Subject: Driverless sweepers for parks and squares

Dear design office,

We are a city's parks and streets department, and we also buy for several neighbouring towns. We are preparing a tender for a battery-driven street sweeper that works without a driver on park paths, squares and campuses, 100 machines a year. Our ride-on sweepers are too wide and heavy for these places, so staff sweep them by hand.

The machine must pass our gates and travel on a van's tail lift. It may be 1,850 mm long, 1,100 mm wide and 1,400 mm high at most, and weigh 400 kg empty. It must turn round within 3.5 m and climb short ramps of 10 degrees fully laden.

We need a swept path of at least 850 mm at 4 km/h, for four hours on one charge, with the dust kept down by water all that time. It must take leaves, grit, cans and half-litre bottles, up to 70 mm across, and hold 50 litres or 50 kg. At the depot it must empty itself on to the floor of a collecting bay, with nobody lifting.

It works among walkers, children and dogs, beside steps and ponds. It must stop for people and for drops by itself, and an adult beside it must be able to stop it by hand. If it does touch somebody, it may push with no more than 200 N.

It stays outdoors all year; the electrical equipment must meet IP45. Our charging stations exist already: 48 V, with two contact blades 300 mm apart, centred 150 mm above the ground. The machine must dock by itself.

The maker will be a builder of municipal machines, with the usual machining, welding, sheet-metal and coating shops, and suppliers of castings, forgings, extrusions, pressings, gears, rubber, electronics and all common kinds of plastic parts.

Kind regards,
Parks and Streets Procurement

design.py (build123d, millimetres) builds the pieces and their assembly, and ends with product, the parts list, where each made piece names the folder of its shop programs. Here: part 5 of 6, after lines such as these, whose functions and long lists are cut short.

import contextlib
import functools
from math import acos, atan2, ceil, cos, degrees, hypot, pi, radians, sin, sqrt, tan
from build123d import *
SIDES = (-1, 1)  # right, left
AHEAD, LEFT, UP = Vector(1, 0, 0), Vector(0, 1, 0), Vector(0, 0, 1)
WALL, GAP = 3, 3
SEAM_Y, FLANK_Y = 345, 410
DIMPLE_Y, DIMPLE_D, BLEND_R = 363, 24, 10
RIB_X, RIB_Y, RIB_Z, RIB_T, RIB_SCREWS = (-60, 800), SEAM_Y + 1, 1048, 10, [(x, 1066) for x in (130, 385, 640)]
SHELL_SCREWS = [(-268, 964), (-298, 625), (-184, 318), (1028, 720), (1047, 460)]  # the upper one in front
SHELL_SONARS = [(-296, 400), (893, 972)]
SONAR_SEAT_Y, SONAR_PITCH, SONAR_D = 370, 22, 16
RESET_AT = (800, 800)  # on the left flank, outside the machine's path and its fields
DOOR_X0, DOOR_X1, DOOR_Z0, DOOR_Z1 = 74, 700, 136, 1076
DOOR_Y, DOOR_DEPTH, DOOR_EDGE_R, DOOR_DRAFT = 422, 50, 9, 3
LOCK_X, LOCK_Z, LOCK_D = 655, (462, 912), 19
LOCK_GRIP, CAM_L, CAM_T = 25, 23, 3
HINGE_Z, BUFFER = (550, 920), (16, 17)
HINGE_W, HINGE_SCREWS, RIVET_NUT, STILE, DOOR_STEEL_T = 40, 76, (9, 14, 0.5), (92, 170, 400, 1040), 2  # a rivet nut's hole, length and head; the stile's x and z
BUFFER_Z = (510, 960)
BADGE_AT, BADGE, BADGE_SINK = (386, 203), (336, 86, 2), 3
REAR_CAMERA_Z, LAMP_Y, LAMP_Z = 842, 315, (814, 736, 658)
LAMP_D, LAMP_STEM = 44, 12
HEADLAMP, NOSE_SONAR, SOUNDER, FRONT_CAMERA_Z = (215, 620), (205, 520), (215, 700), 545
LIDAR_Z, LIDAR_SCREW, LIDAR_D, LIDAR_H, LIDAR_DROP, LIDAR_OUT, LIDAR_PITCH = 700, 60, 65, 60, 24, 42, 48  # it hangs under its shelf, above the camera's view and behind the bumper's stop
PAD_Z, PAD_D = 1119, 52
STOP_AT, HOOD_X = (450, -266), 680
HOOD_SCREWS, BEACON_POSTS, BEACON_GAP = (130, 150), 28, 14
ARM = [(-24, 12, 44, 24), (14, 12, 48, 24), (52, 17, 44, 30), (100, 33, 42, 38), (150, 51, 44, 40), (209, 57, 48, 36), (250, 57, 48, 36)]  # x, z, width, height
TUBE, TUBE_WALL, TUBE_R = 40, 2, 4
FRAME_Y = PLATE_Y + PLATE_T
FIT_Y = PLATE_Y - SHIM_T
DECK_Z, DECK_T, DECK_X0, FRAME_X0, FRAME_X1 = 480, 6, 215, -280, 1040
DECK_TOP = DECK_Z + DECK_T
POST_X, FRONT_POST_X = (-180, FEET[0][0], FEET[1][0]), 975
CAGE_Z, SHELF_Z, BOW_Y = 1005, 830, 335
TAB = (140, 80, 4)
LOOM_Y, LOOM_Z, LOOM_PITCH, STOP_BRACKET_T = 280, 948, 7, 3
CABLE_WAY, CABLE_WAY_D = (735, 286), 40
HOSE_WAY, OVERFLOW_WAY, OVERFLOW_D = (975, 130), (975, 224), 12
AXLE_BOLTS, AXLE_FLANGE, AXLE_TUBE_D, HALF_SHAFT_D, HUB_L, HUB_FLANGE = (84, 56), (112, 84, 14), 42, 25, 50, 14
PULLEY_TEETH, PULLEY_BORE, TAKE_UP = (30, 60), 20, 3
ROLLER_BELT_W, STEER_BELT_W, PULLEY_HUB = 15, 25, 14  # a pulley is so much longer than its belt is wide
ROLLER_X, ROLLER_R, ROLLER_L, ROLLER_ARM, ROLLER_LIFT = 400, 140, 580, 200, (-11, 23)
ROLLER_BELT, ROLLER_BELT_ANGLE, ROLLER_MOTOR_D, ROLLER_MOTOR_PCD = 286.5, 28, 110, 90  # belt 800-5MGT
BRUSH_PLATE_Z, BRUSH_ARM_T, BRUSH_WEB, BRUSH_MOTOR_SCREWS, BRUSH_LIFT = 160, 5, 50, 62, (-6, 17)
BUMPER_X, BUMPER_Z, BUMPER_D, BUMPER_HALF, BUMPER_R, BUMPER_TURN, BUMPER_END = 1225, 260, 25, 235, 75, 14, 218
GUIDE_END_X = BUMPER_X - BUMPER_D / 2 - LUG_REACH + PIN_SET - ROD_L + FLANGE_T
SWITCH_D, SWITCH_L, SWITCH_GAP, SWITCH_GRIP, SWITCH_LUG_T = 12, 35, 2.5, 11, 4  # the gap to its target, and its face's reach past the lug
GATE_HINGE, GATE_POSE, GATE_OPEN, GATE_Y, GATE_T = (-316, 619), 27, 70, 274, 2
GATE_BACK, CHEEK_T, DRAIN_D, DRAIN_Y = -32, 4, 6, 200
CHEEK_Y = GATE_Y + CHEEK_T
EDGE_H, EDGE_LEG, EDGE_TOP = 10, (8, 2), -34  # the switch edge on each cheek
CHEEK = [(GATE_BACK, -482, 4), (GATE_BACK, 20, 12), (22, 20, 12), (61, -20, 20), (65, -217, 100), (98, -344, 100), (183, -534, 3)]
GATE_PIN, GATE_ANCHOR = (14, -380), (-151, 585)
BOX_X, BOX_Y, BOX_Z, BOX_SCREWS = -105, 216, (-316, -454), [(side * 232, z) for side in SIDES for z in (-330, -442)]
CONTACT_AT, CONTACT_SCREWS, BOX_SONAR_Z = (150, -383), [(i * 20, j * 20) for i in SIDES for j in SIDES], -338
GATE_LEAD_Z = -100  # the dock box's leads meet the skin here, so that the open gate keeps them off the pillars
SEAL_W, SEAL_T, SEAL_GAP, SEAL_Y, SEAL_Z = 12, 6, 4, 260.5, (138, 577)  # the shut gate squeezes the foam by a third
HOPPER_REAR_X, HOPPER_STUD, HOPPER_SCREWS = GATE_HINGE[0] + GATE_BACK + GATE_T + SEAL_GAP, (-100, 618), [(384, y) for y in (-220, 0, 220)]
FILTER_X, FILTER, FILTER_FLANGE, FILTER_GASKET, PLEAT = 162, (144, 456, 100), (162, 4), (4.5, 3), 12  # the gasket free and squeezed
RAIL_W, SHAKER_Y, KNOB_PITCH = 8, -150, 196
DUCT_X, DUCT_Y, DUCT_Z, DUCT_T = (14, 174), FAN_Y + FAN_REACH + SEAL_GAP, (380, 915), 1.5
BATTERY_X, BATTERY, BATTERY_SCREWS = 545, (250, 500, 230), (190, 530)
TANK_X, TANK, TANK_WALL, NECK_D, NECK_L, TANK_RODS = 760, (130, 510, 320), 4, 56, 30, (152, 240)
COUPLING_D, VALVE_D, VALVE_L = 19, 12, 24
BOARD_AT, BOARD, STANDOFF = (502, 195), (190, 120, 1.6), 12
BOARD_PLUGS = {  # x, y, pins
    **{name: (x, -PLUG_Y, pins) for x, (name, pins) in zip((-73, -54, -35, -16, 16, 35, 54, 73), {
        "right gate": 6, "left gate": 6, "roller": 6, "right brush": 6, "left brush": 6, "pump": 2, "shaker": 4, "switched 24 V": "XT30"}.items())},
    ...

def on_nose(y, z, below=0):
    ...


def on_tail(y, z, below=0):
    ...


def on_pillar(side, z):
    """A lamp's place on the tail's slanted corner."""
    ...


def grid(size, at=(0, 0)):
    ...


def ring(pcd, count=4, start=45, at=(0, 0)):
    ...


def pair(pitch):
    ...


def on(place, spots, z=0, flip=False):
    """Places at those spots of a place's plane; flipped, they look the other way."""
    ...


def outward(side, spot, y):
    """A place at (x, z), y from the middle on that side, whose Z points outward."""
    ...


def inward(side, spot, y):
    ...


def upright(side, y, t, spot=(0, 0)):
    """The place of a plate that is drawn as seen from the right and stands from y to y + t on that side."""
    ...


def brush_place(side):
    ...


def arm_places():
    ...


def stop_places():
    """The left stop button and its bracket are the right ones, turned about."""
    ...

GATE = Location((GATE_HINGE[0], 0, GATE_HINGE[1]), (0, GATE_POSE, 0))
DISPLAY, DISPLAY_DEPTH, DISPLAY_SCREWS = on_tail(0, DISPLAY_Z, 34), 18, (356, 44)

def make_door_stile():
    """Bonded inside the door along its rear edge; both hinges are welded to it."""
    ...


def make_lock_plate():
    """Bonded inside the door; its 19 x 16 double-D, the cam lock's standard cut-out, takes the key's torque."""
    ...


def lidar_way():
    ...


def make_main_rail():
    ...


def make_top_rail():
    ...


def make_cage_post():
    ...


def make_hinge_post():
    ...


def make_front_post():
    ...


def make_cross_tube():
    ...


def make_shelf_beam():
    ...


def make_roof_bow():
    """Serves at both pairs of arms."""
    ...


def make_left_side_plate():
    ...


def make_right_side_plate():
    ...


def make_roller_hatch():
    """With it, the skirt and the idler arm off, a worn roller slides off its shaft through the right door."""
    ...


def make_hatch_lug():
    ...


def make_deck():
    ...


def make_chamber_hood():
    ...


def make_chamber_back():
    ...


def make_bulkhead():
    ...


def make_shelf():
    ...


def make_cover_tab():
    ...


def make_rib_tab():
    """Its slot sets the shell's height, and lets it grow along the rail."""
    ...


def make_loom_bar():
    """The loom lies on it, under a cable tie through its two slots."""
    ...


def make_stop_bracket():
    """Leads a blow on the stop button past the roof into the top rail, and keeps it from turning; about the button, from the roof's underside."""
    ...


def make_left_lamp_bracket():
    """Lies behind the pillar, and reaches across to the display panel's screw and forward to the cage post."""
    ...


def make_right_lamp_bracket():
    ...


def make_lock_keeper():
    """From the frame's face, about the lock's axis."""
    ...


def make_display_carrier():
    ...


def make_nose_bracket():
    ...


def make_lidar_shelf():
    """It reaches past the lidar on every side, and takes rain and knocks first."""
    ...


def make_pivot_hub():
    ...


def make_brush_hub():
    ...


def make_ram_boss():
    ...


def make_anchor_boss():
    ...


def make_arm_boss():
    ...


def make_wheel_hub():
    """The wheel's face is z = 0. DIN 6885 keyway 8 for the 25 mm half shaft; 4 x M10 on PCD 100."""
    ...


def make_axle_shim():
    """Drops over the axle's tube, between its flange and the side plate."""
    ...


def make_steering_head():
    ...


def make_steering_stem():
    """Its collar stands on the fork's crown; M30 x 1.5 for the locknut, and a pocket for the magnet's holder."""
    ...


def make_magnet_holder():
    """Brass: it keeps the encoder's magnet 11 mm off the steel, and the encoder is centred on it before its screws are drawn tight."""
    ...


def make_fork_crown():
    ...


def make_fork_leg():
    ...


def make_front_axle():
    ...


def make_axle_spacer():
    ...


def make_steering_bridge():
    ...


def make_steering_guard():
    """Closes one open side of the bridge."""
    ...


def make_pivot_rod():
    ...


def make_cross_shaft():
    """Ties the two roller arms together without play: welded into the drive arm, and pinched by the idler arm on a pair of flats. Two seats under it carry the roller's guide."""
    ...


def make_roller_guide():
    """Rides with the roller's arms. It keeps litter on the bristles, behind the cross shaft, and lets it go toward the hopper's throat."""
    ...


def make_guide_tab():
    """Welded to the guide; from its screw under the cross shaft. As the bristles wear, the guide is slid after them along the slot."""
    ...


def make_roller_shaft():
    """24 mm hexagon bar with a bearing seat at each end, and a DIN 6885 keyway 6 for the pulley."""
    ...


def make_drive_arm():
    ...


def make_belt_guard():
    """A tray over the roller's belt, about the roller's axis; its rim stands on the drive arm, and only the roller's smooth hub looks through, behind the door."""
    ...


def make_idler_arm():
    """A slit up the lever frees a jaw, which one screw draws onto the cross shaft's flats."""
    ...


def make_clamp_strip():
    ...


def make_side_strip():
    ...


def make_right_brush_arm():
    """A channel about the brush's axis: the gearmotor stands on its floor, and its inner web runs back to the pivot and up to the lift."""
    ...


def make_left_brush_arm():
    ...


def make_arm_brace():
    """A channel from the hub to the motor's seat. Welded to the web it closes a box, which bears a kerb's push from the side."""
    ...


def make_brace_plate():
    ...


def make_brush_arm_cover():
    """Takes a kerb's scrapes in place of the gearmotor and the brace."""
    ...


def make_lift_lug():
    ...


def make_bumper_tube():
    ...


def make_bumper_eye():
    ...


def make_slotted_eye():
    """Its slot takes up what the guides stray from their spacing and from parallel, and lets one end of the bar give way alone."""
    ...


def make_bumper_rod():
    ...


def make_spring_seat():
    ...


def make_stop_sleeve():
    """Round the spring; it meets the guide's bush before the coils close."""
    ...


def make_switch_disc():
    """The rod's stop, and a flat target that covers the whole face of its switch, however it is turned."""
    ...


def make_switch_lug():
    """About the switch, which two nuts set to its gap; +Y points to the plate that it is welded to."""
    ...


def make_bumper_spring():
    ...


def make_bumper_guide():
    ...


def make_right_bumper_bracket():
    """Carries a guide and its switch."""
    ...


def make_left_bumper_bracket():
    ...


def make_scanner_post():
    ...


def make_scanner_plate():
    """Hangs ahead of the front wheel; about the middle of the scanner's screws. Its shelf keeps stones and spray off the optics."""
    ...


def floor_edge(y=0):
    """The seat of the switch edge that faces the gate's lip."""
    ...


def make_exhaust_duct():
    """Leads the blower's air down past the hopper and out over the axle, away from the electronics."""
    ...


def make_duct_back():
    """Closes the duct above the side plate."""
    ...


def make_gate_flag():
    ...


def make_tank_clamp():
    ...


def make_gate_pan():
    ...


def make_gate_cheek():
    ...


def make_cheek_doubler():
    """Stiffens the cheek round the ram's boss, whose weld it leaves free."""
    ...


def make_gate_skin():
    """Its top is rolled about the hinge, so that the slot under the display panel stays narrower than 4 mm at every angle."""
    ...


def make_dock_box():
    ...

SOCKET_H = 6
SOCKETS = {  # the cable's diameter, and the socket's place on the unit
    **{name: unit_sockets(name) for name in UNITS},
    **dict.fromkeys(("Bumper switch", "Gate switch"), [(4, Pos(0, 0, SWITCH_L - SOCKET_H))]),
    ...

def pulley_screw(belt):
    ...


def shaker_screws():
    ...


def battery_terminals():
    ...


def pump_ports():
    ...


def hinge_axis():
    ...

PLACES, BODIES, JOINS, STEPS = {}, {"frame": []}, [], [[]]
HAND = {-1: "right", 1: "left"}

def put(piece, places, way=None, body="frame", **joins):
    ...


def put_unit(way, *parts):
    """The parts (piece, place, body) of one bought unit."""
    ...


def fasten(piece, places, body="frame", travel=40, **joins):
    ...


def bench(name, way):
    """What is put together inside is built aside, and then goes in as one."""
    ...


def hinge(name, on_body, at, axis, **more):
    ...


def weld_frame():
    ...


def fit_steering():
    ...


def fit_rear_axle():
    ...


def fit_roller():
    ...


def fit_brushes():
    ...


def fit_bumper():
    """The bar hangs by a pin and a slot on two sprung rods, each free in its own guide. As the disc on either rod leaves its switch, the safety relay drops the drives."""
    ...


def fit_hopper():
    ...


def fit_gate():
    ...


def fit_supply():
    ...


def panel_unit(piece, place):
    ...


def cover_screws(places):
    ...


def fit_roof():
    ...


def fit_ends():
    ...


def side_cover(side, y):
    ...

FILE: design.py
def fit_doors():
    x, y = hinge_axis()
    for k, side in enumerate(SIDES):
        door, out = f"{HAND[side]} door", LEFT * side
        put("Door buffer", [inward(side, (DOOR_X1 + 1, z), FRAME_Y + TUBE) for z in BUFFER_Z], out * 30, glue=[f"Cage post-{2 * k + 2}"])
        nuts = [outward(side, (POST_X[1], z + step), FRAME_Y + TUBE) for z in HINGE_Z for step, _ in pair(HINGE_SCREWS)]
        fasten("Rivet nut", nuts, crimp=[f"Hinge post-{k + 1}"])
        with bench(door, out * 100):
            stile = put("Door stile", upright(side, DOOR_Y - WALL - DOOR_STEEL_T, DOOR_STEEL_T), None, door)
            for z in HINGE_Z:
                place = Location((x, side * y, z), (180 * k, 0, 0))
                _, neck = put_unit(out * -30, ("Hinge leaf", place), ("Hinge neck", place, door))
                JOINS.append([neck, stile, "weld"])
            panel = put(door.capitalize(), side_cover(side, DOOR_Y - DOOR_DEPTH), out * 80, door, glue=[stile])
            put("Lock plate", [outward(side, (LOCK_X, z), DOOR_Y - WALL) for z in LOCK_Z], out * -80, door, glue=[panel])
        fasten("Washer M6", [nut * Pos(0, 0, RIVET_NUT[2] + 3) for nut in nuts])
        fasten("Button screw M6x16", [nut * Pos(0, 0, RIVET_NUT[2] + 4.6) for nut in nuts])
        put("Badge", upright(side, DOOR_Y - BADGE_SINK, BADGE[2], BADGE_AT), out * 30, door, glue=[panel])
        locks, inside = [f"{HAND[side]} {level} lock" for level in ("lower", "upper")], [AHEAD * -40, UP * 60, out * -85]
        for lock, z in zip(locks, LOCK_Z):
            place = outward(side, (LOCK_X, z), DOOR_Y)
            key = [("Door key", place, lock)] * (lock == "right lower lock")
            barrel, core, *_ = put_unit(out * 50, ("Lock barrel", place, door), ("Lock core", place, lock), *key)
            put("Lock nut", on(place, [(0, 0)], -WALL - DOOR_STEEL_T, flip=True), [out * -32, *inside], door)
            put("Lock cam", on(place, [(0, 0)], -LOCK_GRIP), [out * -12, *inside], lock)
            put("Nut M6", on(place, [(0, 0)], -LOCK_GRIP - CAM_T, flip=True), [out * -9, *inside], lock)
            hinge(lock, door, place, -LEFT, range=[0, 90], holds_by=[barrel, core])
        hinge(door, "frame", Pos(x, side * y, HINGE_Z[0]), UP * side, range=[0, 90], after={lock: 90 for lock in locks}, holds_by="hand")


def fit_shells():
    for side in SIDES:
        out = LEFT * side
        with bench(f"{HAND[side]} shell", [out * 4, UP * 35, out * 120]):
            shell = put(f"{HAND[side].capitalize()} shell", side_cover(side, SEAM_Y))
            rib = put("Shell rib", upright(side, RIB_Y, RIB_T), out * -30, glue=[shell])
            fasten("Insert M5", [inward(side, spot, RIB_Y) for spot in RIB_SCREWS], press=[rib])
            put("Seam tape", upright(side, SEAM_Y - 2, 2), out * -20, glue=[shell])
            fasten("Side sonar", [Plane((x, side * SONAR_SEAT_Y, z), UP, out).location for x, z in SHELL_SONARS], glue=[shell])
            if side > 0:
                panel_unit("Reset button", outward(side, RESET_AT, FLANK_Y))
        put("Button screw M5x10", [inward(side, spot, RIB_Y - TAB[2]) for spot in RIB_SCREWS], [out * -110, UP * -70, AHEAD * 1000])
        cover_screws([outward(side, spot, DIMPLE_Y) for spot in SHELL_SCREWS])


GATE_RAMS, GATE_PINS = [], []
WORK = [weld_frame, fit_brushes, fit_roller, fit_steering, fit_rear_axle, fit_bumper, fit_hopper, fit_gate, fit_supply, fit_doors, fit_roof, fit_shells, fit_ends]


# ---------------------------------------------------------------- Harness: a loom along each side above the shelf, with a drop to every unit

CABLES, TAKEN = [], {}
TAIL_DROP_X, NOSE_DROP_X = -262, 925


def next_free(what):
    TAKEN[what] = TAKEN.get(what, -1) + 1
    return TAKEN[what]


def point(place, *spot):
    return (place * Pos(*spot)).position


def plug(name, d=None):
    """A plug on the control board, or a unit's next free socket for a cable of that diameter."""
    if name in BOARD_PLUGS:
        return point(Pos(*BOARD_AT, SHELF_Z + STANDOFF + BOARD[2]), *BOARD_PLUGS[name][:2])
    return (PLACES[name][0] * [place for size, place in SOCKETS[name] if size == d][next_free((name, d))]).position


def port(piece, copy=0, number=0, run=30):
    """The last two points of a cable that ends in a unit's socket."""
    return into(PLACES[piece][copy] * SOCKETS[piece][number][1], 0, -run)


def lay(d, *route, finish="black rubber"):
    """A cable round corners, each a point or the coordinates that change. A body's name makes the corner before it a free loop on to that body."""
    corners, bodies, body = [], [], "frame"
    for item in route:
        if isinstance(item, str):
            body = item
        else:
            corners.append(Vector(*[item.get(axis, was) for axis, was in zip("xyz", corners[-1])]) if isinstance(item, dict) else Vector(item))
            bodies.append(body)
    legs = [b - a for a, b in zip(corners, corners[1:])]
    through = [(bodies[0], corners[0], legs[0])]
    for k, (a, b) in enumerate(zip(legs, legs[1:]), 1):
        reach = 3.6 * d * tan(radians(a.get_angle(b)) / 2) if bodies[k] == bodies[k + 1] else min(a.length, b.length, 110) - 4 * d
        through += [(bodies[k], corners[k] - a.normalized() * reach, a), (bodies[k + 1], corners[k] + b.normalized() * reach, b)]
    through.append((body, corners[-1], legs[-1]))
    CABLES.append({"d": d, "finish": finish, "through": [[name, [round(v, 2) for v in spot], [round(v, 4) for v in way.normalized()]] for name, spot, way in through]})


def jumper(d, *names):
    """From unit to unit on the shelf."""
    for a, b in zip(names, names[1:]):
        start, end = plug(a, d), plug(b, d)
        lay(d, start, dict(z=LOOM_Z - 5 + LOOM_PITCH * (next_free("level") % 5)), dict(x=end.X, y=end.Y), end)


def feed(d, name, side, x, *route, y=None):
    """From a socket into that side's loom, along it to x, and on."""
    k, start = next_free(side), plug(name, d)
    lay(d, start, dict(z=LOOM_Z + LOOM_PITCH * (k % 7)), dict(y=side * (y or LOOM_Y + LOOM_PITCH * (k % 4))), dict(x=x), *route)


def into(place, depth, run=30):
    """The last two points of a cable that meets a unit from behind."""
    return point(place, 0, 0, -depth - run), point(place, 0, 0, -depth)


def across(d, name, side, x, place, depth, run=30):
    """A drop at x, and across to a unit in the nose or the tail."""
    back, end = into(place, depth, run)
    feed(d, name, side, x, dict(z=back.Z), dict(x=back.X), back, end)


def wire_supply():
    plus, minus, data = (point(Pos(BATTERY_X, 0, DECK_TOP + BATTERY[2] + 12), *spot) for spot in battery_terminals())
    for d, start, name, y in ((8, plus, "Isolator", -322), (8, minus, "Fuse block", -334), (4, data, "battery", 322)):
        end = plug(name, d)
        lay(d, start, dict(z=775), dict(x=end.X, y=y), dict(z=935), dict(y=end.Y), end)
    jumper(8, "Isolator", "Main fuse", "Contactor", "Fuse block", "Main fuse")
    for d, name in ((10, "Traction driver"), (9, "Roller driver"), (7, "Brush driver"), (7, "Steering driver"), (7, "Converter 24 V"), (7, "Converter 12 V")):
        jumper(d, "Fuse block", name)
    jumper(7, "Converter 24 V", "Safety relay", "switched 24 V")
    jumper(5, "Converter 24 V", "live 24 V")
    jumper(7, "Fuse block", "Charge guard", "Fuse block")
    jumper(6, "Converter 12 V", "Computer")
    jumper(5, "Safety relay", "Contactor")
    jumper(4, "Safety relay", "Computer", "computer")
    jumper(4, "drives", "Traction driver", "Roller driver", "Brush driver", "Steering driver")


def wire_drives():
    way_x, way_y = CABLE_WAY
    for number, (d, x) in enumerate(((11, DUCT_X[1] + 14), (6, DUCT_X[1] + 30))):
        back, end = port("Transaxle", number=number, run=50)
        feed(d, "Traction driver", 1, x, dict(z=back.Z), back, end, y=295)
    back, end = port("Roller motor", run=70)
    feed(9, "Roller driver", 1, way_x + 70, dict(z=890), dict(x=way_x + 2), dict(z=444), dict(y=back.Y), dict(z=end.Z), "roller lift", back, end, y=way_y - 1)
    for d, piece in ((7, "Steering servo"), (4, "Steering encoder")):
        end = port(piece)[1]
        feed(d, "Steering driver", 1 if end.Y > 0 else -1, end.X - 90, dict(z=end.Z), dict(x=end.X), end)
    for k, side in enumerate(SIDES):
        hand, seat = HAND[side], brush_place(side) * Pos(0, 0, BRUSH_PLATE_Z + BRUSH_ARM_T)
        loop = [point(seat, x, side * y, z) for x, y, z in ((-110, -4, 130), (-70, -64, 125), (88, -64, 44), (88, 108, 38))]
        feed(7, "Brush driver", side, way_x - 80, dict(z=870), dict(x=way_x + 2), dict(z=335), f"{hand} brush lift", *loop, *port("Brush motor", k, run=65), y=way_y + 9)
        end = port("Lift ram", k)[1]
        feed(5, f"{hand} brush", side, way_x - 7, dict(z=end.Z), dict(y=end.Y), f"{hand} brush ram", end, y=way_y - 7)
        back, end = port("Gate ram", k, run=96)
        feed(5, f"{hand} gate", side, GATE_ANCHOR[0] + 20, dict(z=690), back, f"{hand} gate ram", end, y=295)
    back, end = port("Lift ram", 2, run=50)
    feed(5, "roller", -1, back.X, dict(z=520), dict(y=-392), dict(z=back.Z), back, "roller ram", end)
    for number, (d, name) in enumerate(((6, "Fuse block"), (4, "fan"))):
        back, end = port("Blower", number=number, run=60)
        lay(d, plug(name, d), dict(z=end.Z), back, end)
    end = port("Shaker")[1]
    feed(4, "shaker", -1, end.X, dict(y=SHAKER_Y - 55), dict(z=end.Z), end)
    end = port("Pump")[1]
    feed(5, "pump", -1, NOSE_DROP_X, dict(z=end.Z), dict(x=end.X), end, y=301)


def wire_safety():
    for k, place in enumerate(stop_places()):
        lay(5, plug("Safety relay", 5), dict(z=1032), dict(x=place.position.X, y=place.position.Y), port("Stop button", k)[1])
    jumper(3, "Safety relay", "Traction driver", "Roller driver", "Brush driver")
    back, end = port("Transaxle", number=2, run=70)
    feed(6, "Safety relay", 1, DUCT_X[1] + 30, dict(z=back.Z), back, end, y=304)
    for number, (side, d, name) in enumerate(zip(SIDES, (6, 4), ("Safety relay", "Computer"))):
        back, end = port("Scanner", number=number, run=115)
        feed(d, name, side, NOSE_DROP_X - 20, dict(z=650), dict(x=FRAME_X1 + 20, y=side * 165), dict(z=back.Z), back, end)
    end = port("Reset button")[1]
    feed(4, "Safety relay", 1, end.X, dict(z=end.Z), end)
    end = port("Gate switch")[1]
    feed(4, "Safety relay", 1, HOPPER_STUD[0] + 25, dict(z=end.Z), end, y=end.Y)
    across(4, "sounder", 1, NOSE_DROP_X + 15, on_nose(*SOUNDER), 24)
    for k, side in enumerate(SIDES):
        back, end = port("Bumper switch", k, run=50)
        feed(4, "Safety relay", side, CABLE_WAY[0] + 10, dict(z=432), dict(x=GUIDE_END_X - 20), dict(y=back.Y), dict(x=back.X), back, end, y=CABLE_WAY[1] - 8)
        back, end = (point(GATE, CHEEK[3][0] - EDGE_H / 2, side * (GATE_Y + CHEEK_T / 2), z) for z in (60, EDGE_TOP))
        feed(3, f"{HAND[side]} edge", side, back.X, back, "gate", end, y=abs(back.Y))
    back, end = into(floor_edge(-SEAL_Y + 20), 0, 50)
    feed(3, "floor edge", -1, back.X, dict(z=back.Z), back, end, y=LOOM_Y + LOOM_PITCH)


def wire_gate():
    """The leads loop under the hinge and the pillar's edge, and run down behind the skin's edge and in at the dock box's vents."""
    vent_x, vent_z, inside, edge = BOX_X + 34, sum(BOX_Z) / 2, BOX_X + GATE_T, CHEEK_Y + 7
    contacts = [(7, "Charge guard", side, -24, CONTACT_AT[1] + 28, inside + 22, [(inside + 22, side * (CONTACT_AT[0] + 28), CONTACT_AT[1] + 28)]) for side in SIDES]
    sonar = (4, "Safety relay", 1, -16, vent_z + 52, vent_x + 12, [(vent_x + 12, 0, BOX_SONAR_Z), (inside + 10, 0, BOX_SONAR_Z)])
    for d, name, side, x, z, turn, last in (*contacts, sonar):
        way = [(x, side * edge, GATE_LEAD_Z), (x, side * edge, z), (turn, side * edge, z), *last]
        feed(d, name, side, GATE_HINGE[0] + 70, dict(z=590), "gate", *[point(GATE, *spot) for spot in way], y=edge)


def wire_sensors():
    for k, arm in enumerate(arm_places()):
        foot = point(arm, 0, 0, 13)
        lay(4, plug("Computer", 4), dict(z=1015), dict(x=foot.X, y=foot.Y), foot, *[point(arm, x, 0, z) for x, z, _, _ in ARM[2:-1]], port("Dome camera", k)[1])
        lay(3, port("Dome camera", k, 1)[1], *port("Drop sensor", k, run=13.5))
    end = port("Satellite antenna")[1]
    lay(3, plug("Computer", 3), dict(z=1025), dict(x=HOOD_X - 28, y=0), dict(z=end.Z), end)
    lay(4, plug("beacon"), dict(z=1025), dict(x=HOOD_X - 33, y=0), dict(z=PAD_Z + 34), dict(x=HOOD_X + BEACON_POSTS), port("Beacon")[1])
    for d, place, run in ((6, DISPLAY, 45), (4, on_tail(0, REAR_CAMERA_Z), 60)):
        back, end = into(place, 0, run)
        feed(d, "Computer", 1, back.X, back, end)
    lidar = point(lidar_way(), 0, 0, -50), point(lidar_way(), 0, 0, LIDAR_OUT), port("Lidar")[1]
    for d, (back, *onward) in ((4, port("Stereo camera", 1, run=50)), (6, lidar)):
        feed(d, "Computer", 1, NOSE_DROP_X + 20, dict(z=back.Z), dict(x=back.X), back, *onward)
    for k, side in enumerate(SIDES):
        hand = HAND[side]
        across(4, "Computer", side, NOSE_DROP_X, on_nose(side * NOSE_SONAR[0], NOSE_SONAR[1]), WALL + 10)
        across(4, f"{hand} headlamp", side, NOSE_DROP_X + 10, on_nose(side * HEADLAMP[0], HEADLAMP[1]), 16)
        rear, front = (port("Side sonar", 2 * k + n)[1] for n in (0, 1))
        feed(4, "Computer", side, TAIL_DROP_X + 35, dict(y=side * 330), dict(z=560), dict(x=rear.X), dict(z=rear.Z), rear, y=LOOM_Y)
        lay(4, plug("Computer", 4), dict(z=front.Z), dict(x=front.X, y=side * FRAME_Y), front)
        for n, z in enumerate(LAMP_Z):  # one plug fans out to three lamps
            back, end = into(on_pillar(side, z), 16, 40 + 6 * n)
            feed(3, f"{hand} lamps", side, back.X, back, end, y=abs(back.Y))


def lay_hoses():
    inlet, *outlets = (point(PLACES["Pump"][0], *spot) for spot in pump_ports())
    drain, overflow = (point(PLACES[name][0], 0, 0, 14) for name in ("Tank fitting", "Overflow fitting"))
    filler = point(PLACES["Float valve"][0], 0, 0, VALVE_L)
    lay(8, *into(PLACES["Fill coupling"][0], 20, 45)[::-1], filler + AHEAD * 45, filler, finish="clear")
    lay(OVERFLOW_D, overflow, dict(x=OVERFLOW_WAY[0]), dict(z=DECK_Z - 20), finish="clear")
    lay(8, drain, dict(x=inlet.X - 64), dict(z=inlet.Z + 40), dict(x=inlet.X), inlet, finish="clear")
    for side, outlet, nozzle in zip(SIDES, outlets, PLACES["Nozzle"]):
        barb = point(nozzle, 0, 0, -28)
        lay(6, outlet, dict(z=outlet.Z + 45 + 10 * side), dict(x=HOSE_WAY[0] + 10), dict(x=HOSE_WAY[0], y=side * HOSE_WAY[1]), dict(z=BUMPER_Z + 55), dict(x=barb.X, y=barb.Y), barb, finish="blue plastic")


def harness():
    for run in (wire_supply, wire_drives, wire_safety, wire_gate, wire_sensors, lay_hoses):
        run()
    return CABLES


# ---------------------------------------------------------------- Parts list

STEEL, SHAFT_STEEL, STAINLESS = "mild steel S235", "steel C45", "stainless steel 304"
BLACK, BLUE, ZINC = "#1d1d1f paint", "#5c6c90 paint", "zinc steel"
TRANSAXLE = "transaxle 48 V 800 W: brushless motor, 34:1 gearbox, differential, encoder and spring brake"
STEERING_SERVO = "servo motor 48 V 150 W with 0.5 N m spring brake and 50:1 planetary gearbox"
ROLLER_GEARMOTOR = "brushless gear motor 48 V 800 W, 3:1, with Hall sensors"
BRUSH_GEARMOTOR = "sealed gear motor 48 V 90 W, 30:1"
BLOWER = "centrifugal blower 48 V 150 W with brushless motor and its controller, CAN"
LIFT_ACTUATOR = "linear actuator 24 V 30 W, 750 N, 100 mm stroke, self-locking, with position potentiometer and adjustable end switches"
GATE_ACTUATOR = "in-line linear actuator 24 V 36 W, 1000 N, 160 mm stroke, self-locking, with position potentiometer and adjustable end switches"
REAR_WHEEL, FRONT_WHEEL = "wheel 350 x 80 with solid tyre, 4 holes on PCD 100", "wheel 300 x 80 with solid tyre, bored 47 for ball races"
FILTER_CASSETTE = "pleated polyester filter cassette 144 x 456 x 100 with gasket flange and shaker bar"
SIDE_BRUSH = "side brush 390 with keyed 16 mm bore"
DOOR_HINGE, CAM_LOCK = "concealed gooseneck hinge with screw-on leaf and weld-on neck, stops at 90 degrees", "quarter-turn cam lock 19 mm with detent"


def made(folder, material, finish, **more):
    return {"folder": folder, "material": material, "finish": finish, **more}


def unit(name, finish, grams, **more):
    return {"bought": name, "finish": finish, "grams": grams, **more}


def tapped(d, spots, start, end, pitch=None, male=False):
    pitch = pitch or {4: 0.7, 6: 1, 8: 1.25, 10: 1.5}[d]
    return [{"male": male, "d": d, "pitch": pitch, "from": [x, y, start], "to": [x, y, end]} for x, y in spots]


def set_screw_thread(mouth, depth):
    return {"male": False, "d": 5, "pitch": 0.8, "from": list(mouth), "to": [mouth[0] + depth, *mouth[1:]]}


def pulley_unit(teeth, belt, grams):
    return unit(f"timing pulley {teeth}-5MGT-{belt}, bore 20 with keyway", ZINC, grams, threads=[set_screw_thread(pulley_screw(belt), 10)])


def lamp_unit(colour, shade):
    return unit(f"round {colour} LED lamp 24 V 1 W, M12 stem", f"{shade} plastic", 30, threads=tapped(LAMP_STEM, [(0, 0)], 0, -16, 1, True))


def switch_unit(sealing):
    return unit(f"inductive safety switch M12, 24 V 0.5 W, flush, 4 mm range, on while it senses metal, {sealing}", "brass", 25, threads=tapped(SWITCH_D, [(0, 0)], 0, SWITCH_L - SOCKET_H, 1, True))


# Every screw and set screw in a metal thread has a locking patch (DIN 267-28), and is listed under its plain standard
PIECES = {
    "Left side plate": made("left_side_plate", STEEL, BLACK),
    "Right side plate": made("right_side_plate", STEEL, BLACK),
    "Roller hatch": made("roller_hatch", STEEL, BLACK),
    "Hatch lug": made("hatch_lug", STEEL, BLACK),
    "Loom bar": made("loom_bar", STEEL, BLACK),
    "Stop bracket": made("stop_bracket", STEEL, BLACK),
    "Belt guard": made("belt_guard", STEEL, BLACK),
    "Steering guard": made("steering_guard", STEEL, BLACK),
    "Deck": made("deck", STEEL, BLACK, threads=tapped(6, grid(TANK_RODS, (TANK_X, 0)), DECK_T, 0)),
    "Chamber hood": made("chamber_hood", STEEL, BLACK),
    "Chamber back": made("chamber_back", STEEL, BLACK),
    "Bulkhead": made("bulkhead", STEEL, BLACK),
    "Exhaust duct": made("exhaust_duct", STEEL, BLACK),
    "Duct back": made("duct_back", STEEL, BLACK),
    "Main rail": made("main_rail", STEEL, BLACK),
    "Top rail": made("top_rail", STEEL, BLACK),
    "Cage post": made("cage_post", STEEL, BLACK),
    "Hinge post": made("hinge_post", STEEL, BLACK),
    "Front post": made("front_post", STEEL, BLACK),
    "Cross tube": made("cross_tube", STEEL, BLACK),
    "Shelf beam": made("shelf_beam", STEEL, BLACK),
    "Roof bow": made("roof_bow", STEEL, BLACK),
    "Arm boss": made("arm_boss", STEEL, BLACK),
    "Cover tab": made("cover_tab", STEEL, BLACK),
    "Rib tab": made("rib_tab", STEEL, BLACK),
    "Lock keeper": made("lock_keeper", STEEL, BLACK),
    "Door stile": made("door_stile", STEEL, BLACK),
    "Lock plate": made("lock_plate", STEEL, ZINC),
    "Left lamp bracket": made("left_lamp_bracket", STEEL, BLACK),
    "Right lamp bracket": made("right_lamp_bracket", STEEL, BLACK),
    "Display carrier": made("display_carrier", STEEL, BLACK),
    "Nose bracket": made("nose_bracket", STEEL, BLACK),
    "Lidar shelf": made("lidar_shelf", STEEL, BLACK),
    "Pivot hub": made("pivot_hub", STEEL, BLACK),
    "Ram boss": made("ram_boss", STEEL, BLACK),
    "Anchor boss": made("anchor_boss", STEEL, BLACK),
    "Lift lug": made("lift_lug", STEEL, BLACK),
    "Fork crown": made("fork_crown", STEEL, BLACK),
    "Fork leg": made("fork_leg", STEEL, BLACK),
    "Steering bridge": made("steering_bridge", STEEL, BLACK),
    "Drive arm": made("drive_arm", STEEL, ZINC),
    "Idler arm": made("idler_arm", STEEL, BLACK),
    "Clamp strip": made("clamp_strip", STEEL, BLACK),
    "Roller guide": made("roller_guide", STAINLESS, "stainless steel"),
    "Guide tab": made("guide_tab", STAINLESS, "stainless steel"),
    "Side strip": made("side_strip", STEEL, BLACK),
    "Right brush arm": made("right_brush_arm", STEEL, BLACK),
    "Left brush arm": made("left_brush_arm", STEEL, BLACK),
    "Brush hub": made("brush_hub", STEEL, BLACK),
    "Arm brace": made("arm_brace", STEEL, BLACK),
    "Brace plate": made("brace_plate", STEEL, BLACK),
    "Brush arm cover": made("brush_arm_cover", STEEL, BLACK),
    "Bumper tube": made("bumper_tube", STAINLESS, BLACK),
    "Bumper rod": made("bumper_rod", STAINLESS, "stainless steel"),
    "Bumper eye": made("bumper_eye", STAINLESS, BLACK),
    "Slotted eye": made("slotted_eye", STAINLESS, BLACK),
    "Spring seat": made("spring_seat", STAINLESS, "stainless steel"),
    "Stop sleeve": made("stop_sleeve", STAINLESS, "stainless steel"),
    "Bumper spring": made("bumper_spring", STAINLESS, "stainless steel"),
    "Right bumper bracket": made("right_bumper_bracket", STEEL, BLACK),
    "Left bumper bracket": made("left_bumper_bracket", STEEL, BLACK),
    "Bumper guide": made("bumper_guide", STEEL, BLACK),
    "Switch disc": made("switch_disc", STEEL, ZINC),
    "Switch lug": made("switch_lug", STEEL, BLACK),
    "Scanner post": made("scanner_post", STEEL, BLACK),
    "Scanner plate": made("scanner_plate", STEEL, BLACK),
    "Gate pan": made("gate_pan", STAINLESS, BLACK),
    "Gate cheek": made("gate_cheek", STAINLESS, BLACK),
    "Cheek doubler": made("cheek_doubler", STAINLESS, BLACK),
    "Gate skin": made("gate_skin", STEEL, BLACK),
    "Gate flag": made("gate_flag", STEEL, BLACK),
    "Dock box": made("dock_box", STEEL, BLACK),
    "Tank clamp": made("tank_clamp", STEEL, BLACK),
    "Steering head": made("steering_head", STEEL, ZINC),
    "Shelf": made("shelf", "aluminium 5052-H32", "aluminium"),
    "Steering stem": made("steering_stem", "structural steel S355", BLACK),
    "Magnet holder": made("magnet_holder", "brass C360", "brass"),
    "Wheel hub": made("wheel_hub", SHAFT_STEEL, ZINC),
    "Front axle": made("front_axle", SHAFT_STEEL, ZINC),
    "Axle spacer": made("axle_spacer", SHAFT_STEEL, ZINC),
    "Axle shim": made("axle_shim", STEEL, ZINC),
    "Pivot rod": made("pivot_rod", SHAFT_STEEL, ZINC),
    "Cross shaft": made("cross_shaft", STEEL, ZINC),
    "Roller shaft": made("roller_shaft", SHAFT_STEEL, ZINC),
    "Bearing housing": made("bearing_housing", SHAFT_STEEL, ZINC),
    "Float link": made("float_link", STEEL, ZINC),
    "Left hopper side": made("left_hopper_side", STAINLESS, BLACK),
    "Right hopper side": made("right_hopper_side", STAINLESS, BLACK),
    "Hopper floor": made("hopper_floor", STAINLESS, BLACK),
    "Hopper header": made("hopper_header", STAINLESS, BLACK),
    "Hopper lid": made("hopper_lid", STAINLESS, BLACK),
    "Hopper stud": made("hopper_stud", STAINLESS, BLACK),
    "Seal ledge": made("seal_ledge", STAINLESS, BLACK),
    "Filter baffle": made("filter_baffle", STAINLESS, BLACK),
    "Filter box": made("filter_box", STAINLESS, BLACK),
    "Filter box end": made("filter_box_end", STAINLESS, BLACK),
    "Filter frame": made("filter_frame", STAINLESS, BLACK),
    "Filter rail": made("filter_rail", STAINLESS, BLACK),
    "Filter cover": made("filter_cover", STAINLESS, "stainless steel"),
    "Pivot bush": made("pivot_bush", "acetal (POM)", "black plastic"),
    "Float roller": made("float_roller", "acetal (POM)", "black plastic"),
    "Skirt": made("skirt", "rubber NR", "#a08a62 rubber"),
    "Side skirt": made("side_skirt", "rubber NR", "#a08a62 rubber"),
    "Side seal": made("side_seal", "foam", "black foam"),
    "Top seal": made("top_seal", "foam", "black foam"),
    "Sill seal": made("sill_seal", "foam", "black foam"),
    "Lip seal": made("lip_seal", "rubber EPDM", "black rubber"),
    "Duct seal": made("duct_seal", "foam", "black foam"),
    "Cover pad": made("cover_pad", "foam", "black foam"),
    "Front flap": made("front_flap", "rubber NR", "#a08a62 rubber"),
    "Guide lip": made("guide_lip", "rubber NR", "#a08a62 rubber"),
    "Water tank": made("water_tank", "HDPE", "white plastic"),
    "Control board": made("control_board", "FR4", "green plastic"),
    "Number plate": made("number_plate", "aluminium 5052-H32", "white paint"),
    "Right shell": made("right_shell", "ABS", BLUE),
    "Left shell": made("left_shell", "ABS", BLUE),
    "Shell rib": made("shell_rib", "ABS", "black plastic"),
    "Right door": made("right_door", "ABS", BLUE),
    "Left door": made("left_door", "ABS", BLUE),
    "Roof": made("roof", "ABS", BLACK),
    "Roof lap": made("roof_lap", "ABS", "black plastic"),
    "Left pillar": made("left_pillar", "ABS", BLACK),
    "Right pillar": made("right_pillar", "ABS", BLACK),
    "Display panel": made("display_panel", "ABS", BLACK),
    "Nose": made("nose", "ABS", BLACK),
    "Display window": made("display_window", "acrylic", "#16161c plastic"),
    "Badge": made("badge", "acrylic", "black plastic"),
    "Arm trough": made("arm_trough", "aluminium A356", BLACK),
    "Arm cap": made("arm_cap", "aluminium A356", BLACK),
    "Pod": made("pod", "ASA", "black plastic"),
    "Pod lid": made("pod_lid", "ASA", "black plastic"),
    "Pod plate": made("pod_plate", "aluminium 5052-H32", "aluminium"),
    "Antenna hood": made("antenna_hood", "PA12", "black plastic"),
    "Camera bezel": made("camera_bezel", "PA12", "black plastic"),
    "Board cover": made("board_cover", "PA12", "black plastic"),
    "Bumper tip": made("bumper_tip", "PA12", "black plastic"),
    "Transaxle": unit(TRANSAXLE, "aluminium", 26000, threads=[t for side in SIDES for t in tapped(10, grid(AXLE_BOLTS), side * FIT_Y, side * (FIT_Y - AXLE_FLANGE[2]))]),
    "Half shaft": unit(TRANSAXLE, "steel", 460, threads=tapped(10, [(0, 0)], -1, -23)),
    "Rear rim": unit(REAR_WHEEL, "#c8cacc paint", 2600, material="steel"),
    "Rear tyre": unit(REAR_WHEEL, "#35332f rubber", 3900, material="rubber"),
    "Hub cap": unit("push-in hub cap for a 40 mm bore", "black rubber", 20, material="rubber EPDM"),
    "Hub washer": unit("hardened shaft end washer 10.5 x 32 x 6", ZINC, 34),
    "Wide washer": unit("hardened shaft end washer 8.4 x 28 x 5", ZINC, 22),
    "Shim washer": unit("shim washer 8.4 x 32, 1 to 5 thick to suit", "stainless steel", 18),
    "Front rim": unit(FRONT_WHEEL, "#c8cacc paint", 1900, material="aluminium"),
    "Front tyre": unit(FRONT_WHEEL, "#35332f rubber", 2700, material="rubber"),
    "Bearing inner ring": unit("sealed ball bearing 6204-2RS", "steel", 52),
    "Bearing outer ring": unit("sealed ball bearing 6204-2RS", "steel", 58),
    "Taper cone": unit("tapered roller bearing 30206", "steel", 150),
    "Taper cup": unit("tapered roller bearing 30206", "steel", 80),
    "Stem seal": unit("radial lip seal 40 x 62 x 7", "black rubber", 22, material="rubber NBR"),
    "Locknut": unit("self-locking shaft nut GUK M30 x 1.5", ZINC, 55, threads=tapped(30, [(0, 0)], 0, 9, 1.5)),
    "Key": unit("parallel key DIN 6885 A 6 x 6 x 22", "steel", 6),
    "Small pulley": pulley_unit(PULLEY_TEETH[0], ROLLER_BELT_W, 270),
    "Large pulley": pulley_unit(PULLEY_TEETH[1], ROLLER_BELT_W, 1100),
    "Servo pulley": pulley_unit(PULLEY_TEETH[0], STEER_BELT_W, 370),
    "Stem pulley": pulley_unit(PULLEY_TEETH[1], STEER_BELT_W, 1600),
    "Steering belt": unit("toothed belt 525-5MGT-25", "black rubber", 54, material="rubber"),
    "Roller belt": unit("toothed belt 800-5MGT-15", "black rubber", 48, material="rubber"),
    "Guard spacer": unit("spacer 6.4 x 12 x 35", ZINC, 22, material="steel"),
    "Steering servo": unit(STEERING_SERVO, "black paint", 3800, threads=tapped(6, ring(70), 0, -14)),
    "Steering servo shaft": unit(STEERING_SERVO, "steel", 200),
    "Steering encoder": unit("magnetic absolute encoder, 14 bit, 5 V", "black plastic", 60),
    "Encoder magnet": {"bought": "MAGNET 6x3"},
    "Roller brush": unit("roller brush 280 x 580, eight rows of polypropylene, 24 mm hexagon bore", "white plastic", 4200, material="PP", threads=[set_screw_thread((-22, 0, -ROLLER_L / 2 - 10), 10)]),
    "Roller motor": unit(ROLLER_GEARMOTOR, "aluminium", 7800, threads=tapped(8, ring(ROLLER_MOTOR_PCD), 0, -16)),
    "Roller motor shaft": unit(ROLLER_GEARMOTOR, "steel", 190),
    "Brush motor": unit(BRUSH_GEARMOTOR, "aluminium", 3000, threads=tapped(6, grid((BRUSH_MOTOR_SCREWS, BRUSH_MOTOR_SCREWS - 10)), 0, 14)),
    "Brush motor shaft": unit(BRUSH_GEARMOTOR, "steel", 180, threads=tapped(8, [(0, 0)], 46, 24)),
    "Brush disc": unit(SIDE_BRUSH, "black plastic", 520, material="PP"),
    "Brush bristles": unit(SIDE_BRUSH, "#eeb020 plastic", 600, material="PP"),
    "Lift ram": unit(LIFT_ACTUATOR, "dark grey paint", 900),
    "Lift rod": unit(LIFT_ACTUATOR, "stainless steel", 120, threads=tapped(8, [(0, 0)], 0, 14, male=True)),
    "Gate ram": unit(GATE_ACTUATOR, "aluminium", 800),
    "Gate rod": unit(GATE_ACTUATOR, "chrome", 160),
    "Gate edge": unit("clip-on safety switch edge 8 x 18, 520 long, 8k2 end resistor, with lead and plug", "black rubber", 55, material="rubber EPDM"),
    "Floor seal": unit("safety switch edge 24 x 20, 535 long, self-adhesive, 8k2 end resistor, with lead and plug", "black rubber", 130, material="rubber EPDM"),
    "Shoulder screw": unit("shoulder screw ISO 7379 10 x 20, M8", ZINC, 26, threads=tapped(8, [(0, 0)], 0, -13, male=True)),
    "Shaft collar": unit("shaft collar 20 x 40 x 12", ZINC, 85, threads=[set_screw_thread((20, 0, 6), -10)]),
    "Bumper pin": unit("spring pin ISO 8752 8 x 20, stainless", "stainless steel", 5),
    "Bumper switch": switch_unit("IP67"),
    "Gate switch": switch_unit("IP69K"),
    "Switch nut": {"bought": "ISO4035 M12x1"},
    "Scanner": unit("outdoor safety laser scanner 24 V 6 W, switched protective fields to 3 m, warning field, automatic restart, IP65", "black plastic", 800),
    "Nozzle": unit("angled flat-fan nozzle M10, 60 degree fan of coarse drops, 20 l/h, push-in for 6 mm tube", "brass", 18, threads=tapped(10, [(0, 0)], 0, -18, male=True)),
    "Filter": unit(FILTER_CASSETTE, "#e6e2d6 plastic", 1900, threads=tapped(4, shaker_screws(), FILTER[2] + 8, FILTER[2] + 0.5)),
    "Filter gasket": unit(FILTER_CASSETTE, "black foam", 8, material="foam"),
    "Star knob": unit("star knob 32 with M6 x 15 stud", "black plastic", 14, threads=tapped(6, [(0, 0)], 0, -15, male=True)),
    "Cover stop": unit("spacer 6.4 x 10 x 4", ZINC, 1.5, material="steel"),
    "Shaker": unit("enclosed vibrator 24 V 15 W", "aluminium", 300),
    "Blower": unit(BLOWER, ZINC, 3600),
    "Impeller": unit(BLOWER, "aluminium", 600),
    "Battery": unit("LiFePO4 battery 48 V 80 Ah with protection board, thermistors, CAN and sealed plug-in terminals, IP65", "dark grey paint", 38000),
    "Pump": unit("diaphragm pump 24 V 20 W with strainer, shut-off valve and push-in ports", "black plastic", 600),
    "Tank cap": unit("end cap 56 for a cleaning neck", "blue rubber", 35, material="rubber EPDM"),
    "Cap clip": unit("worm-drive hose clip 50 to 70, DIN 3017", "stainless steel", 22),
    "Tank fitting": unit("beaded tank grommet for a 16 mm hole and 8 mm tube", "black rubber", 6, material="rubber EPDM"),
    "Overflow fitting": unit("beaded tank grommet for a 20 mm hole and 12 mm tube", "black rubber", 8, material="rubber EPDM"),
    "Float valve": unit("side-entry float valve M12 with sealing face, push-in for 8 mm tube", "white plastic", 35, threads=tapped(VALVE_D, [(0, 0)], 0, VALVE_L, 1, True)),
    "Valve nut": {"bought": "ISO4035 M12x1 A2", "finish": STAINLESS},
    "Fill coupling": unit("bulkhead hose coupling with check valve and 4 l/min limiter, push-in for 8 mm tube", "brass", 70, threads=tapped(COUPLING_D, [(0, 0)], 0, -10, 1, True)),
    "Cable liner": unit("sleeve grommet 10 x 80", "black rubber", 4, material="rubber EPDM"),
    "Door buffer": {"bought": "FOOT 16x17"},
    "Nose seal": unit("T-section sealing strip 27 x 5, cut from the roll", "black rubber", 55, material="rubber EPDM"),
    "Seam tape": unit("self-adhesive sponge rubber tape 6 x 2, cut from the roll", "black foam", 5, material="foam"),
    "Grommet": unit("grommet for a 40 mm hole", "black rubber", 8, material="rubber EPDM"),
    "Blanking plug": unit("blind grommet for a 20 mm hole", "black rubber", 2, material="rubber EPDM"),
    "Oval grommet": unit("oval grommet for a 40 x 12 slot", "black rubber", 1, material="rubber EPDM"),
    "Hose grommet": unit("grommet for a 12.5 mm hole in 5 mm plate", "black rubber", 1, material="rubber EPDM"),
    "Overflow grommet": unit("grommet for a 16.5 mm hole in 6 mm plate", "black rubber", 2, material="rubber EPDM"),
    "Cover sleeve": unit("flanged compression limiter 5.3 x 8.5 x 4.2, flange 16", "blackened steel", 2.5, material="steel"),
    "Cover washer": unit("rubber washer 8.5 x 16 x 1.5", "black rubber", 0.3, material="rubber EPDM"),
    "Foot sleeve": unit("compression limiter 6.4 x 10 x 3", ZINC, 1, material="steel"),
    "Small grommet": unit("grommet for a 12.5 mm hole", "black rubber", 1, material="rubber EPDM"),
    "Nose grommet": unit("split grommet for a 20 mm hole in 3 mm sheet and 6 mm cable", "black rubber", 3, material="rubber EPDM"),
    "Isolator": unit("battery isolator switch 48 V 100 A, IP65", "red plastic", 300),
    "Main fuse": unit("fuse 58 V 80 A in a sealed holder, IP65", "black plastic", 120),
    "Contactor": unit("contactor 48 V 100 A, 24 V coil, with precharge, IP65", "black plastic", 450),
    "Fuse block": unit("fuse block 58 V 100 A with switched and unswitched ways and negative bar, IP65", "black plastic", 600),
    "Traction driver": unit("brushless motor controller 48 V 60 A with safe torque off, CAN, IP65", "aluminium", 1500),
    "Roller driver": unit("brushless motor controller 48 V 40 A with safe torque off, CAN, IP65", "aluminium", 900),
    "Brush driver": unit("two-channel motor controller 48 V 2 x 8 A with safe torque off, CAN, IP65", "aluminium", 450),
    "Steering driver": unit("servo controller 48 V 15 A with brake output, CAN, IP65", "aluminium", 450),
    "Converter 24 V": unit("DC converter 48 to 24 V 360 W with a second outlet fused at 3 A, IP65", "aluminium", 550),
    "Converter 12 V": unit("DC converter 48 to 12 V 240 W, IP65", "aluminium", 550),
    "Computer": unit("fanless navigation computer 12 V 60 W with inertial unit, satellite receiver and 4G modem, IP65", "dark grey paint", 3200),
    "Safety relay": unit("configurable safety relay 24 V 3 W: eight two-channel inputs, latching and self-clearing stops, monitored reset, outputs for torque off and brake, 16 A contacts, IP65", "yellow plastic", 450),
    "Charge guard": unit("blocking diode module 58 V 50 A with 60 A fuse, IP65", "aluminium", 300),
    "Amber lamp": lamp_unit("amber", "#e08a12"),
    "Red lamp": lamp_unit("red", "#a01828"),
    "White lamp": lamp_unit("white", "#dcdcd8"),
    "Lamp nut": {"bought": "ISO4035 M12x1"},
    "Beacon": unit("amber LED beacon 24 V 3 W", "#e0a012 plastic", 110, threads=tapped(4, ring(2 * BEACON_POSTS, 3, 60), 0, 10)),
    "Stop button": unit("emergency stop button 22 mm, 40 mm head, twist release, two NC contacts", "red plastic", 60, threads=tapped(22, [(0, 0)], 0, -14, 1, True)),
    "Stop collar": unit("self-adhesive yellow legend ring for a 22 mm button", "yellow plastic", 3),
    "Stop button nut": unit("ring nut M22 x 1", "black plastic", 3, threads=tapped(22, [(0, 0)], 0, 6, 1)),
    "Reset button": unit("blue reset push button 22 mm, one NO contact, IP67", "blue plastic", 25, threads=tapped(22, [(0, 0)], 0, -14, 1, True)),
    "Sounder": unit("panel sounder 22 mm, 24 V 1 W, 90 dB, IP65", "black plastic", 25, threads=tapped(22, [(0, 0)], 0, -14, 1, True)),
    "Ring nut": unit("ring nut M22 x 1", "black plastic", 3, threads=tapped(22, [(0, 0)], 0, 6, 1)),
    "Sonar": unit("twin ultrasonic sensor 12 V 0.3 W", "#2a2a2c plastic", 20),
    "Safety sonar": unit("twin ultrasonic safety sensor 24 V 1 W, PL d, wide flat beam, two switched ranges, IP67", "#2a2a2c plastic", 25),
    "Side sonar": unit("surface-mount twin ultrasonic sensor 12 V 0.3 W", "#2a2a2c plastic", 22),
    "Stereo camera": unit("stereo camera module 5 V 2 W", "#3a3d42 plastic", 70),
    "Dome camera": unit("fisheye dome camera 12 V 2 W", "black plastic", 60),
    "Drop sensor": unit("time-of-flight distance sensor 5 V 0.5 W", "black plastic", 12),
    "Satellite antenna": unit("GNSS patch antenna, self-adhesive", "black plastic", 110),
    "Display": unit("LED matrix display 72 x 16, 12 V 15 W", "#101014 plastic", 450, threads=tapped(4, grid(DISPLAY_SCREWS), 0, 10)),
    "Lidar": unit("compact 3D lidar 12 V 7 W, IP67", "dark grey paint", 270, threads=tapped(4, pair(LIDAR_PITCH), 0, 10)),
    "Charging contact": unit("sprung charging contact 60 V 50 A on its insulating block", "tin", 220, threads=tapped(4, CONTACT_SCREWS, 0, -10)),
    "Hinge leaf": unit(DOOR_HINGE, BLACK, 60, material=STEEL),
    "Hinge neck": unit(DOOR_HINGE, BLACK, 110, material=STEEL),
    "Rivet nut": unit("blind rivet nut M6, thin head, for a 9 mm hole", ZINC, 4, material="steel", threads=tapped(6, [(0, 0)], RIVET_NUT[2], -RIVET_NUT[1])),
    "Lock barrel": unit(CAM_LOCK, "chrome", 22, threads=tapped(LOCK_D, [(0, 0)], 0, -13, 1, True)),
    "Lock core": unit(CAM_LOCK, "chrome", 24, threads=tapped(6, [(0, 0)], -LOCK_GRIP - CAM_T, -LOCK_GRIP - CAM_T - 8, male=True)),
    "Door key": unit(CAM_LOCK, "black plastic", 7),
    "Lock cam": unit("flat cam 30 for a quarter-turn lock, 8 mm square hole", ZINC, 12),
    "Lock nut": unit("ring nut M19 x 1", ZINC, 6, threads=tapped(LOCK_D, [(0, 0)], 0, 4, 1)),
    "Panel spacer": unit("spacer 5.3 x 12 x 4", "black plastic", 1, material="ABS"),
    "Clinch nut M3": {"bought": "CLINCH M3"},
    "Clinch nut M5": {"bought": "CLINCH M5"},
    "Clinch nut M6": {"bought": "CLINCH M6"},
    "Insert M5": {"bought": "INSERT M5x8"},
    "Washer M6": {"bought": "ISO7089 M6"},
    "Standoff": {"bought": "STANDOFF M3x12"},
    "Nut M10": {"bought": "ISO7040 M10"},
    "Nut M6": {"bought": "ISO7040 M6"},
    "Nut M8": {"bought": "ISO7040 M8"},
    "Tie rod": {"bought": "ROD M6x340"},
    "Tapping screw": {"bought": "TAPPING 3.5x13"},
    "Long tapping screw": {"bought": "TAPPING 3.5x19"},
    "Bolt M10x20": {"bought": "ISO4017 M10x20"},
    "Bolt M10x25": {"bought": "ISO4017 M10x25"},
    "Bolt M10x35": {"bought": "ISO4017 M10x35", "finish": ZINC},
    "Bolt M8x20": {"bought": "ISO4017 M8x20"},
    "Bolt M8x60": {"bought": "ISO4017 M8x60"},
    "Button screw M3x8": {"bought": "ISO7380 M3x8", "finish": STAINLESS},
    "Button screw M3x20": {"bought": "ISO7380 M3x20", "finish": STAINLESS},
    "Button screw M4x10": {"bought": "ISO7380 M4x10", "finish": STAINLESS},
    "Button screw M5x6": {"bought": "ISO7380 M5x6", "finish": STAINLESS},
    "Button screw M5x10": {"bought": "ISO7380 M5x10", "finish": STAINLESS},
    "Button screw M5x12": {"bought": "ISO7380 M5x12", "finish": STAINLESS},
    "Button screw M5x16": {"bought": "ISO7380 M5x16", "finish": STAINLESS},
    "Button screw M6x10": {"bought": "ISO7380 M6x10", "finish": STAINLESS},
    "Button screw M6x16": {"bought": "ISO7380 M6x16", "finish": STAINLESS},
    "Button screw M6x45": {"bought": "ISO7380 M6x45", "finish": STAINLESS},
    "Cap screw M4x10": {"bought": "ISO4762 M4x10"},
    "Cap screw M4x25": {"bought": "ISO4762 M4x25"},
    "Cap screw M4x45": {"bought": "ISO4762 M4x45", "finish": STAINLESS},
    "Cap screw M4x8": {"bought": "ISO4762 M4x8"},

    "Cap screw M6x10": {"bought": "ISO4762 M6x10"},
    "Cap screw M6x12": {"bought": "ISO4762 M6x12"},
    "Cap screw M6x16": {"bought": "ISO4762 M6x16"},
    "Cap screw M6x25": {"bought": "ISO4762 M6x25"},
    "Cap screw M6x30": {"bought": "ISO4762 M6x30"},
    "Cap screw M8x16": {"bought": "ISO4762 M8x16"},
    "Cap screw M8x20": {"bought": "ISO4762 M8x20"},
    "Countersunk screw M6x16": {"bought": "ISO10642 M6x16"},
    "Countersunk screw M6x20": {"bought": "ISO10642 M6x20"},
    "Set screw M5x10": {"bought": "ISO4026 M5x10"},
}


def copies(piece, shape):
    return [place * shape for place in PLACES[piece]]


if __name__ == "__main__":
    for stage in WORK:
        stage()
    assembly = Compound(children=[
        *copies("Left side plate", make_left_side_plate()),  # Left side plate
        *copies("Right side plate", make_right_side_plate()),  # Right side plate
        *copies("Roller hatch", make_roller_hatch()),  # Roller hatch
        *copies("Hatch lug", make_hatch_lug()),  # Hatch lug
        *copies("Loom bar", make_loom_bar()),  # Loom bar
        *copies("Stop bracket", make_stop_bracket()),  # Stop bracket
        *copies("Belt guard", make_belt_guard()),  # Belt guard
        *copies("Steering guard", make_steering_guard()),  # Steering guard
        *copies("Deck", make_deck()),  # Deck
        *copies("Chamber hood", make_chamber_hood()),  # Chamber hood
        *copies("Chamber back", make_chamber_back()),  # Chamber back
        *copies("Bulkhead", make_bulkhead()),  # Bulkhead
        *copies("Exhaust duct", make_exhaust_duct()),  # Exhaust duct
        *copies("Duct back", make_duct_back()),  # Duct back
        *copies("Main rail", make_main_rail()),  # Main rail
        *copies("Top rail", make_top_rail()),  # Top rail
        *copies("Cage post", make_cage_post()),  # Cage post
        *copies("Hinge post", make_hinge_post()),  # Hinge post
        *copies("Front post", make_front_post()),  # Front post
        *copies("Cross tube", make_cross_tube()),  # Cross tube
        *copies("Shelf beam", make_shelf_beam()),  # Shelf beam
        *copies("Roof bow", make_roof_bow()),  # Roof bow
        *copies("Arm boss", make_arm_boss()),  # Arm boss
        *copies("Cover tab", make_cover_tab()),  # Cover tab
        *copies("Rib tab", make_rib_tab()),  # Rib tab
        *copies("Lock keeper", make_lock_keeper()),  # Lock keeper
        *copies("Door stile", make_door_stile()),  # Door stile
        *copies("Lock plate", make_lock_plate()),  # Lock plate
        *copies("Left lamp bracket", make_left_lamp_bracket()),  # Left lamp bracket
        *copies("Right lamp bracket", make_right_lamp_bracket()),  # Right lamp bracket
        *copies("Display carrier", make_display_carrier()),  # Display carrier
        *copies("Nose bracket", make_nose_bracket()),  # Nose bracket
        *copies("Lidar shelf", make_lidar_shelf()),  # Lidar shelf
        *copies("Pivot hub", make_pivot_hub()),  # Pivot hub
        *copies("Ram boss", make_ram_boss()),  # Ram boss
        *copies("Anchor boss", make_anchor_boss()),  # Anchor boss
        *copies("Lift lug", make_lift_lug()),  # Lift lug
        *copies("Fork crown", make_fork_crown()),  # Fork crown
        *copies("Fork leg", make_fork_leg()),  # Fork leg
        *copies("Steering bridge", make_steering_bridge()),  # Steering bridge
        *copies("Drive arm", make_drive_arm()),  # Drive arm
        *copies("Idler arm", make_idler_arm()),  # Idler arm
        *copies("Clamp strip", make_clamp_strip()),  # Clamp strip
        *copies("Roller guide", make_roller_guide()),  # Roller guide
        *copies("Guide tab", make_guide_tab()),  # Guide tab
        *copies("Side strip", make_side_strip()),  # Side strip
        *copies("Right brush arm", make_right_brush_arm()),  # Right brush arm
        *copies("Left brush arm", make_left_brush_arm()),  # Left brush arm
        *copies("Brush hub", make_brush_hub()),  # Brush hub
        *copies("Arm brace", make_arm_brace()),  # Arm brace
        *copies("Brace plate", make_brace_plate()),  # Brace plate
        *copies("Brush arm cover", make_brush_arm_cover()),  # Brush arm cover
        *copies("Bumper tube", make_bumper_tube()),  # Bumper tube
        *copies("Bumper rod", make_bumper_rod()),  # Bumper rod
        *copies("Bumper eye", make_bumper_eye()),  # Bumper eye
        *copies("Slotted eye", make_slotted_eye()),  # Slotted eye
        *copies("Spring seat", make_spring_seat()),  # Spring seat
        *copies("Stop sleeve", make_stop_sleeve()),  # Stop sleeve
        *copies("Bumper spring", make_bumper_spring()),  # Bumper spring
        *copies("Right bumper bracket", make_right_bumper_bracket()),  # Right bumper bracket
        *copies("Left bumper bracket", make_left_bumper_bracket()),  # Left bumper bracket
        *copies("Bumper guide", make_bumper_guide()),  # Bumper guide
        *copies("Switch disc", make_switch_disc()),  # Switch disc
        *copies("Switch lug", make_switch_lug()),  # Switch lug
        *copies("Scanner post", make_scanner_post()),  # Scanner post
        *copies("Scanner plate", make_scanner_plate()),  # Scanner plate
        *copies("Gate pan", make_gate_pan()),  # Gate pan
        *copies("Gate cheek", make_gate_cheek()),  # Gate cheek
        *copies("Cheek doubler", make_cheek_doubler()),  # Cheek doubler
        *copies("Gate skin", make_gate_skin()),  # Gate skin
        *copies("Gate flag", make_gate_flag()),  # Gate flag
        *copies("Dock box", make_dock_box()),  # Dock box
        *copies("Tank clamp", make_tank_clamp()),  # Tank clamp
        *copies("Steering head", make_steering_head()),  # Steering head
        *copies("Shelf", make_shelf()),  # Shelf
        *copies("Steering stem", make_steering_stem()),  # Steering stem
        *copies("Magnet holder", make_magnet_holder()),  # Magnet holder
        *copies("Wheel hub", make_wheel_hub()),  # Wheel hub
        *copies("Front axle", make_front_axle()),  # Front axle
        *copies("Axle spacer", make_axle_spacer()),  # Axle spacer
        *copies("Axle shim", make_axle_shim()),  # Axle shim
        *copies("Pivot rod", make_pivot_rod()),  # Pivot rod
        *copies("Cross shaft", make_cross_shaft()),  # Cross shaft
        *copies("Roller shaft", make_roller_shaft()),  # Roller shaft
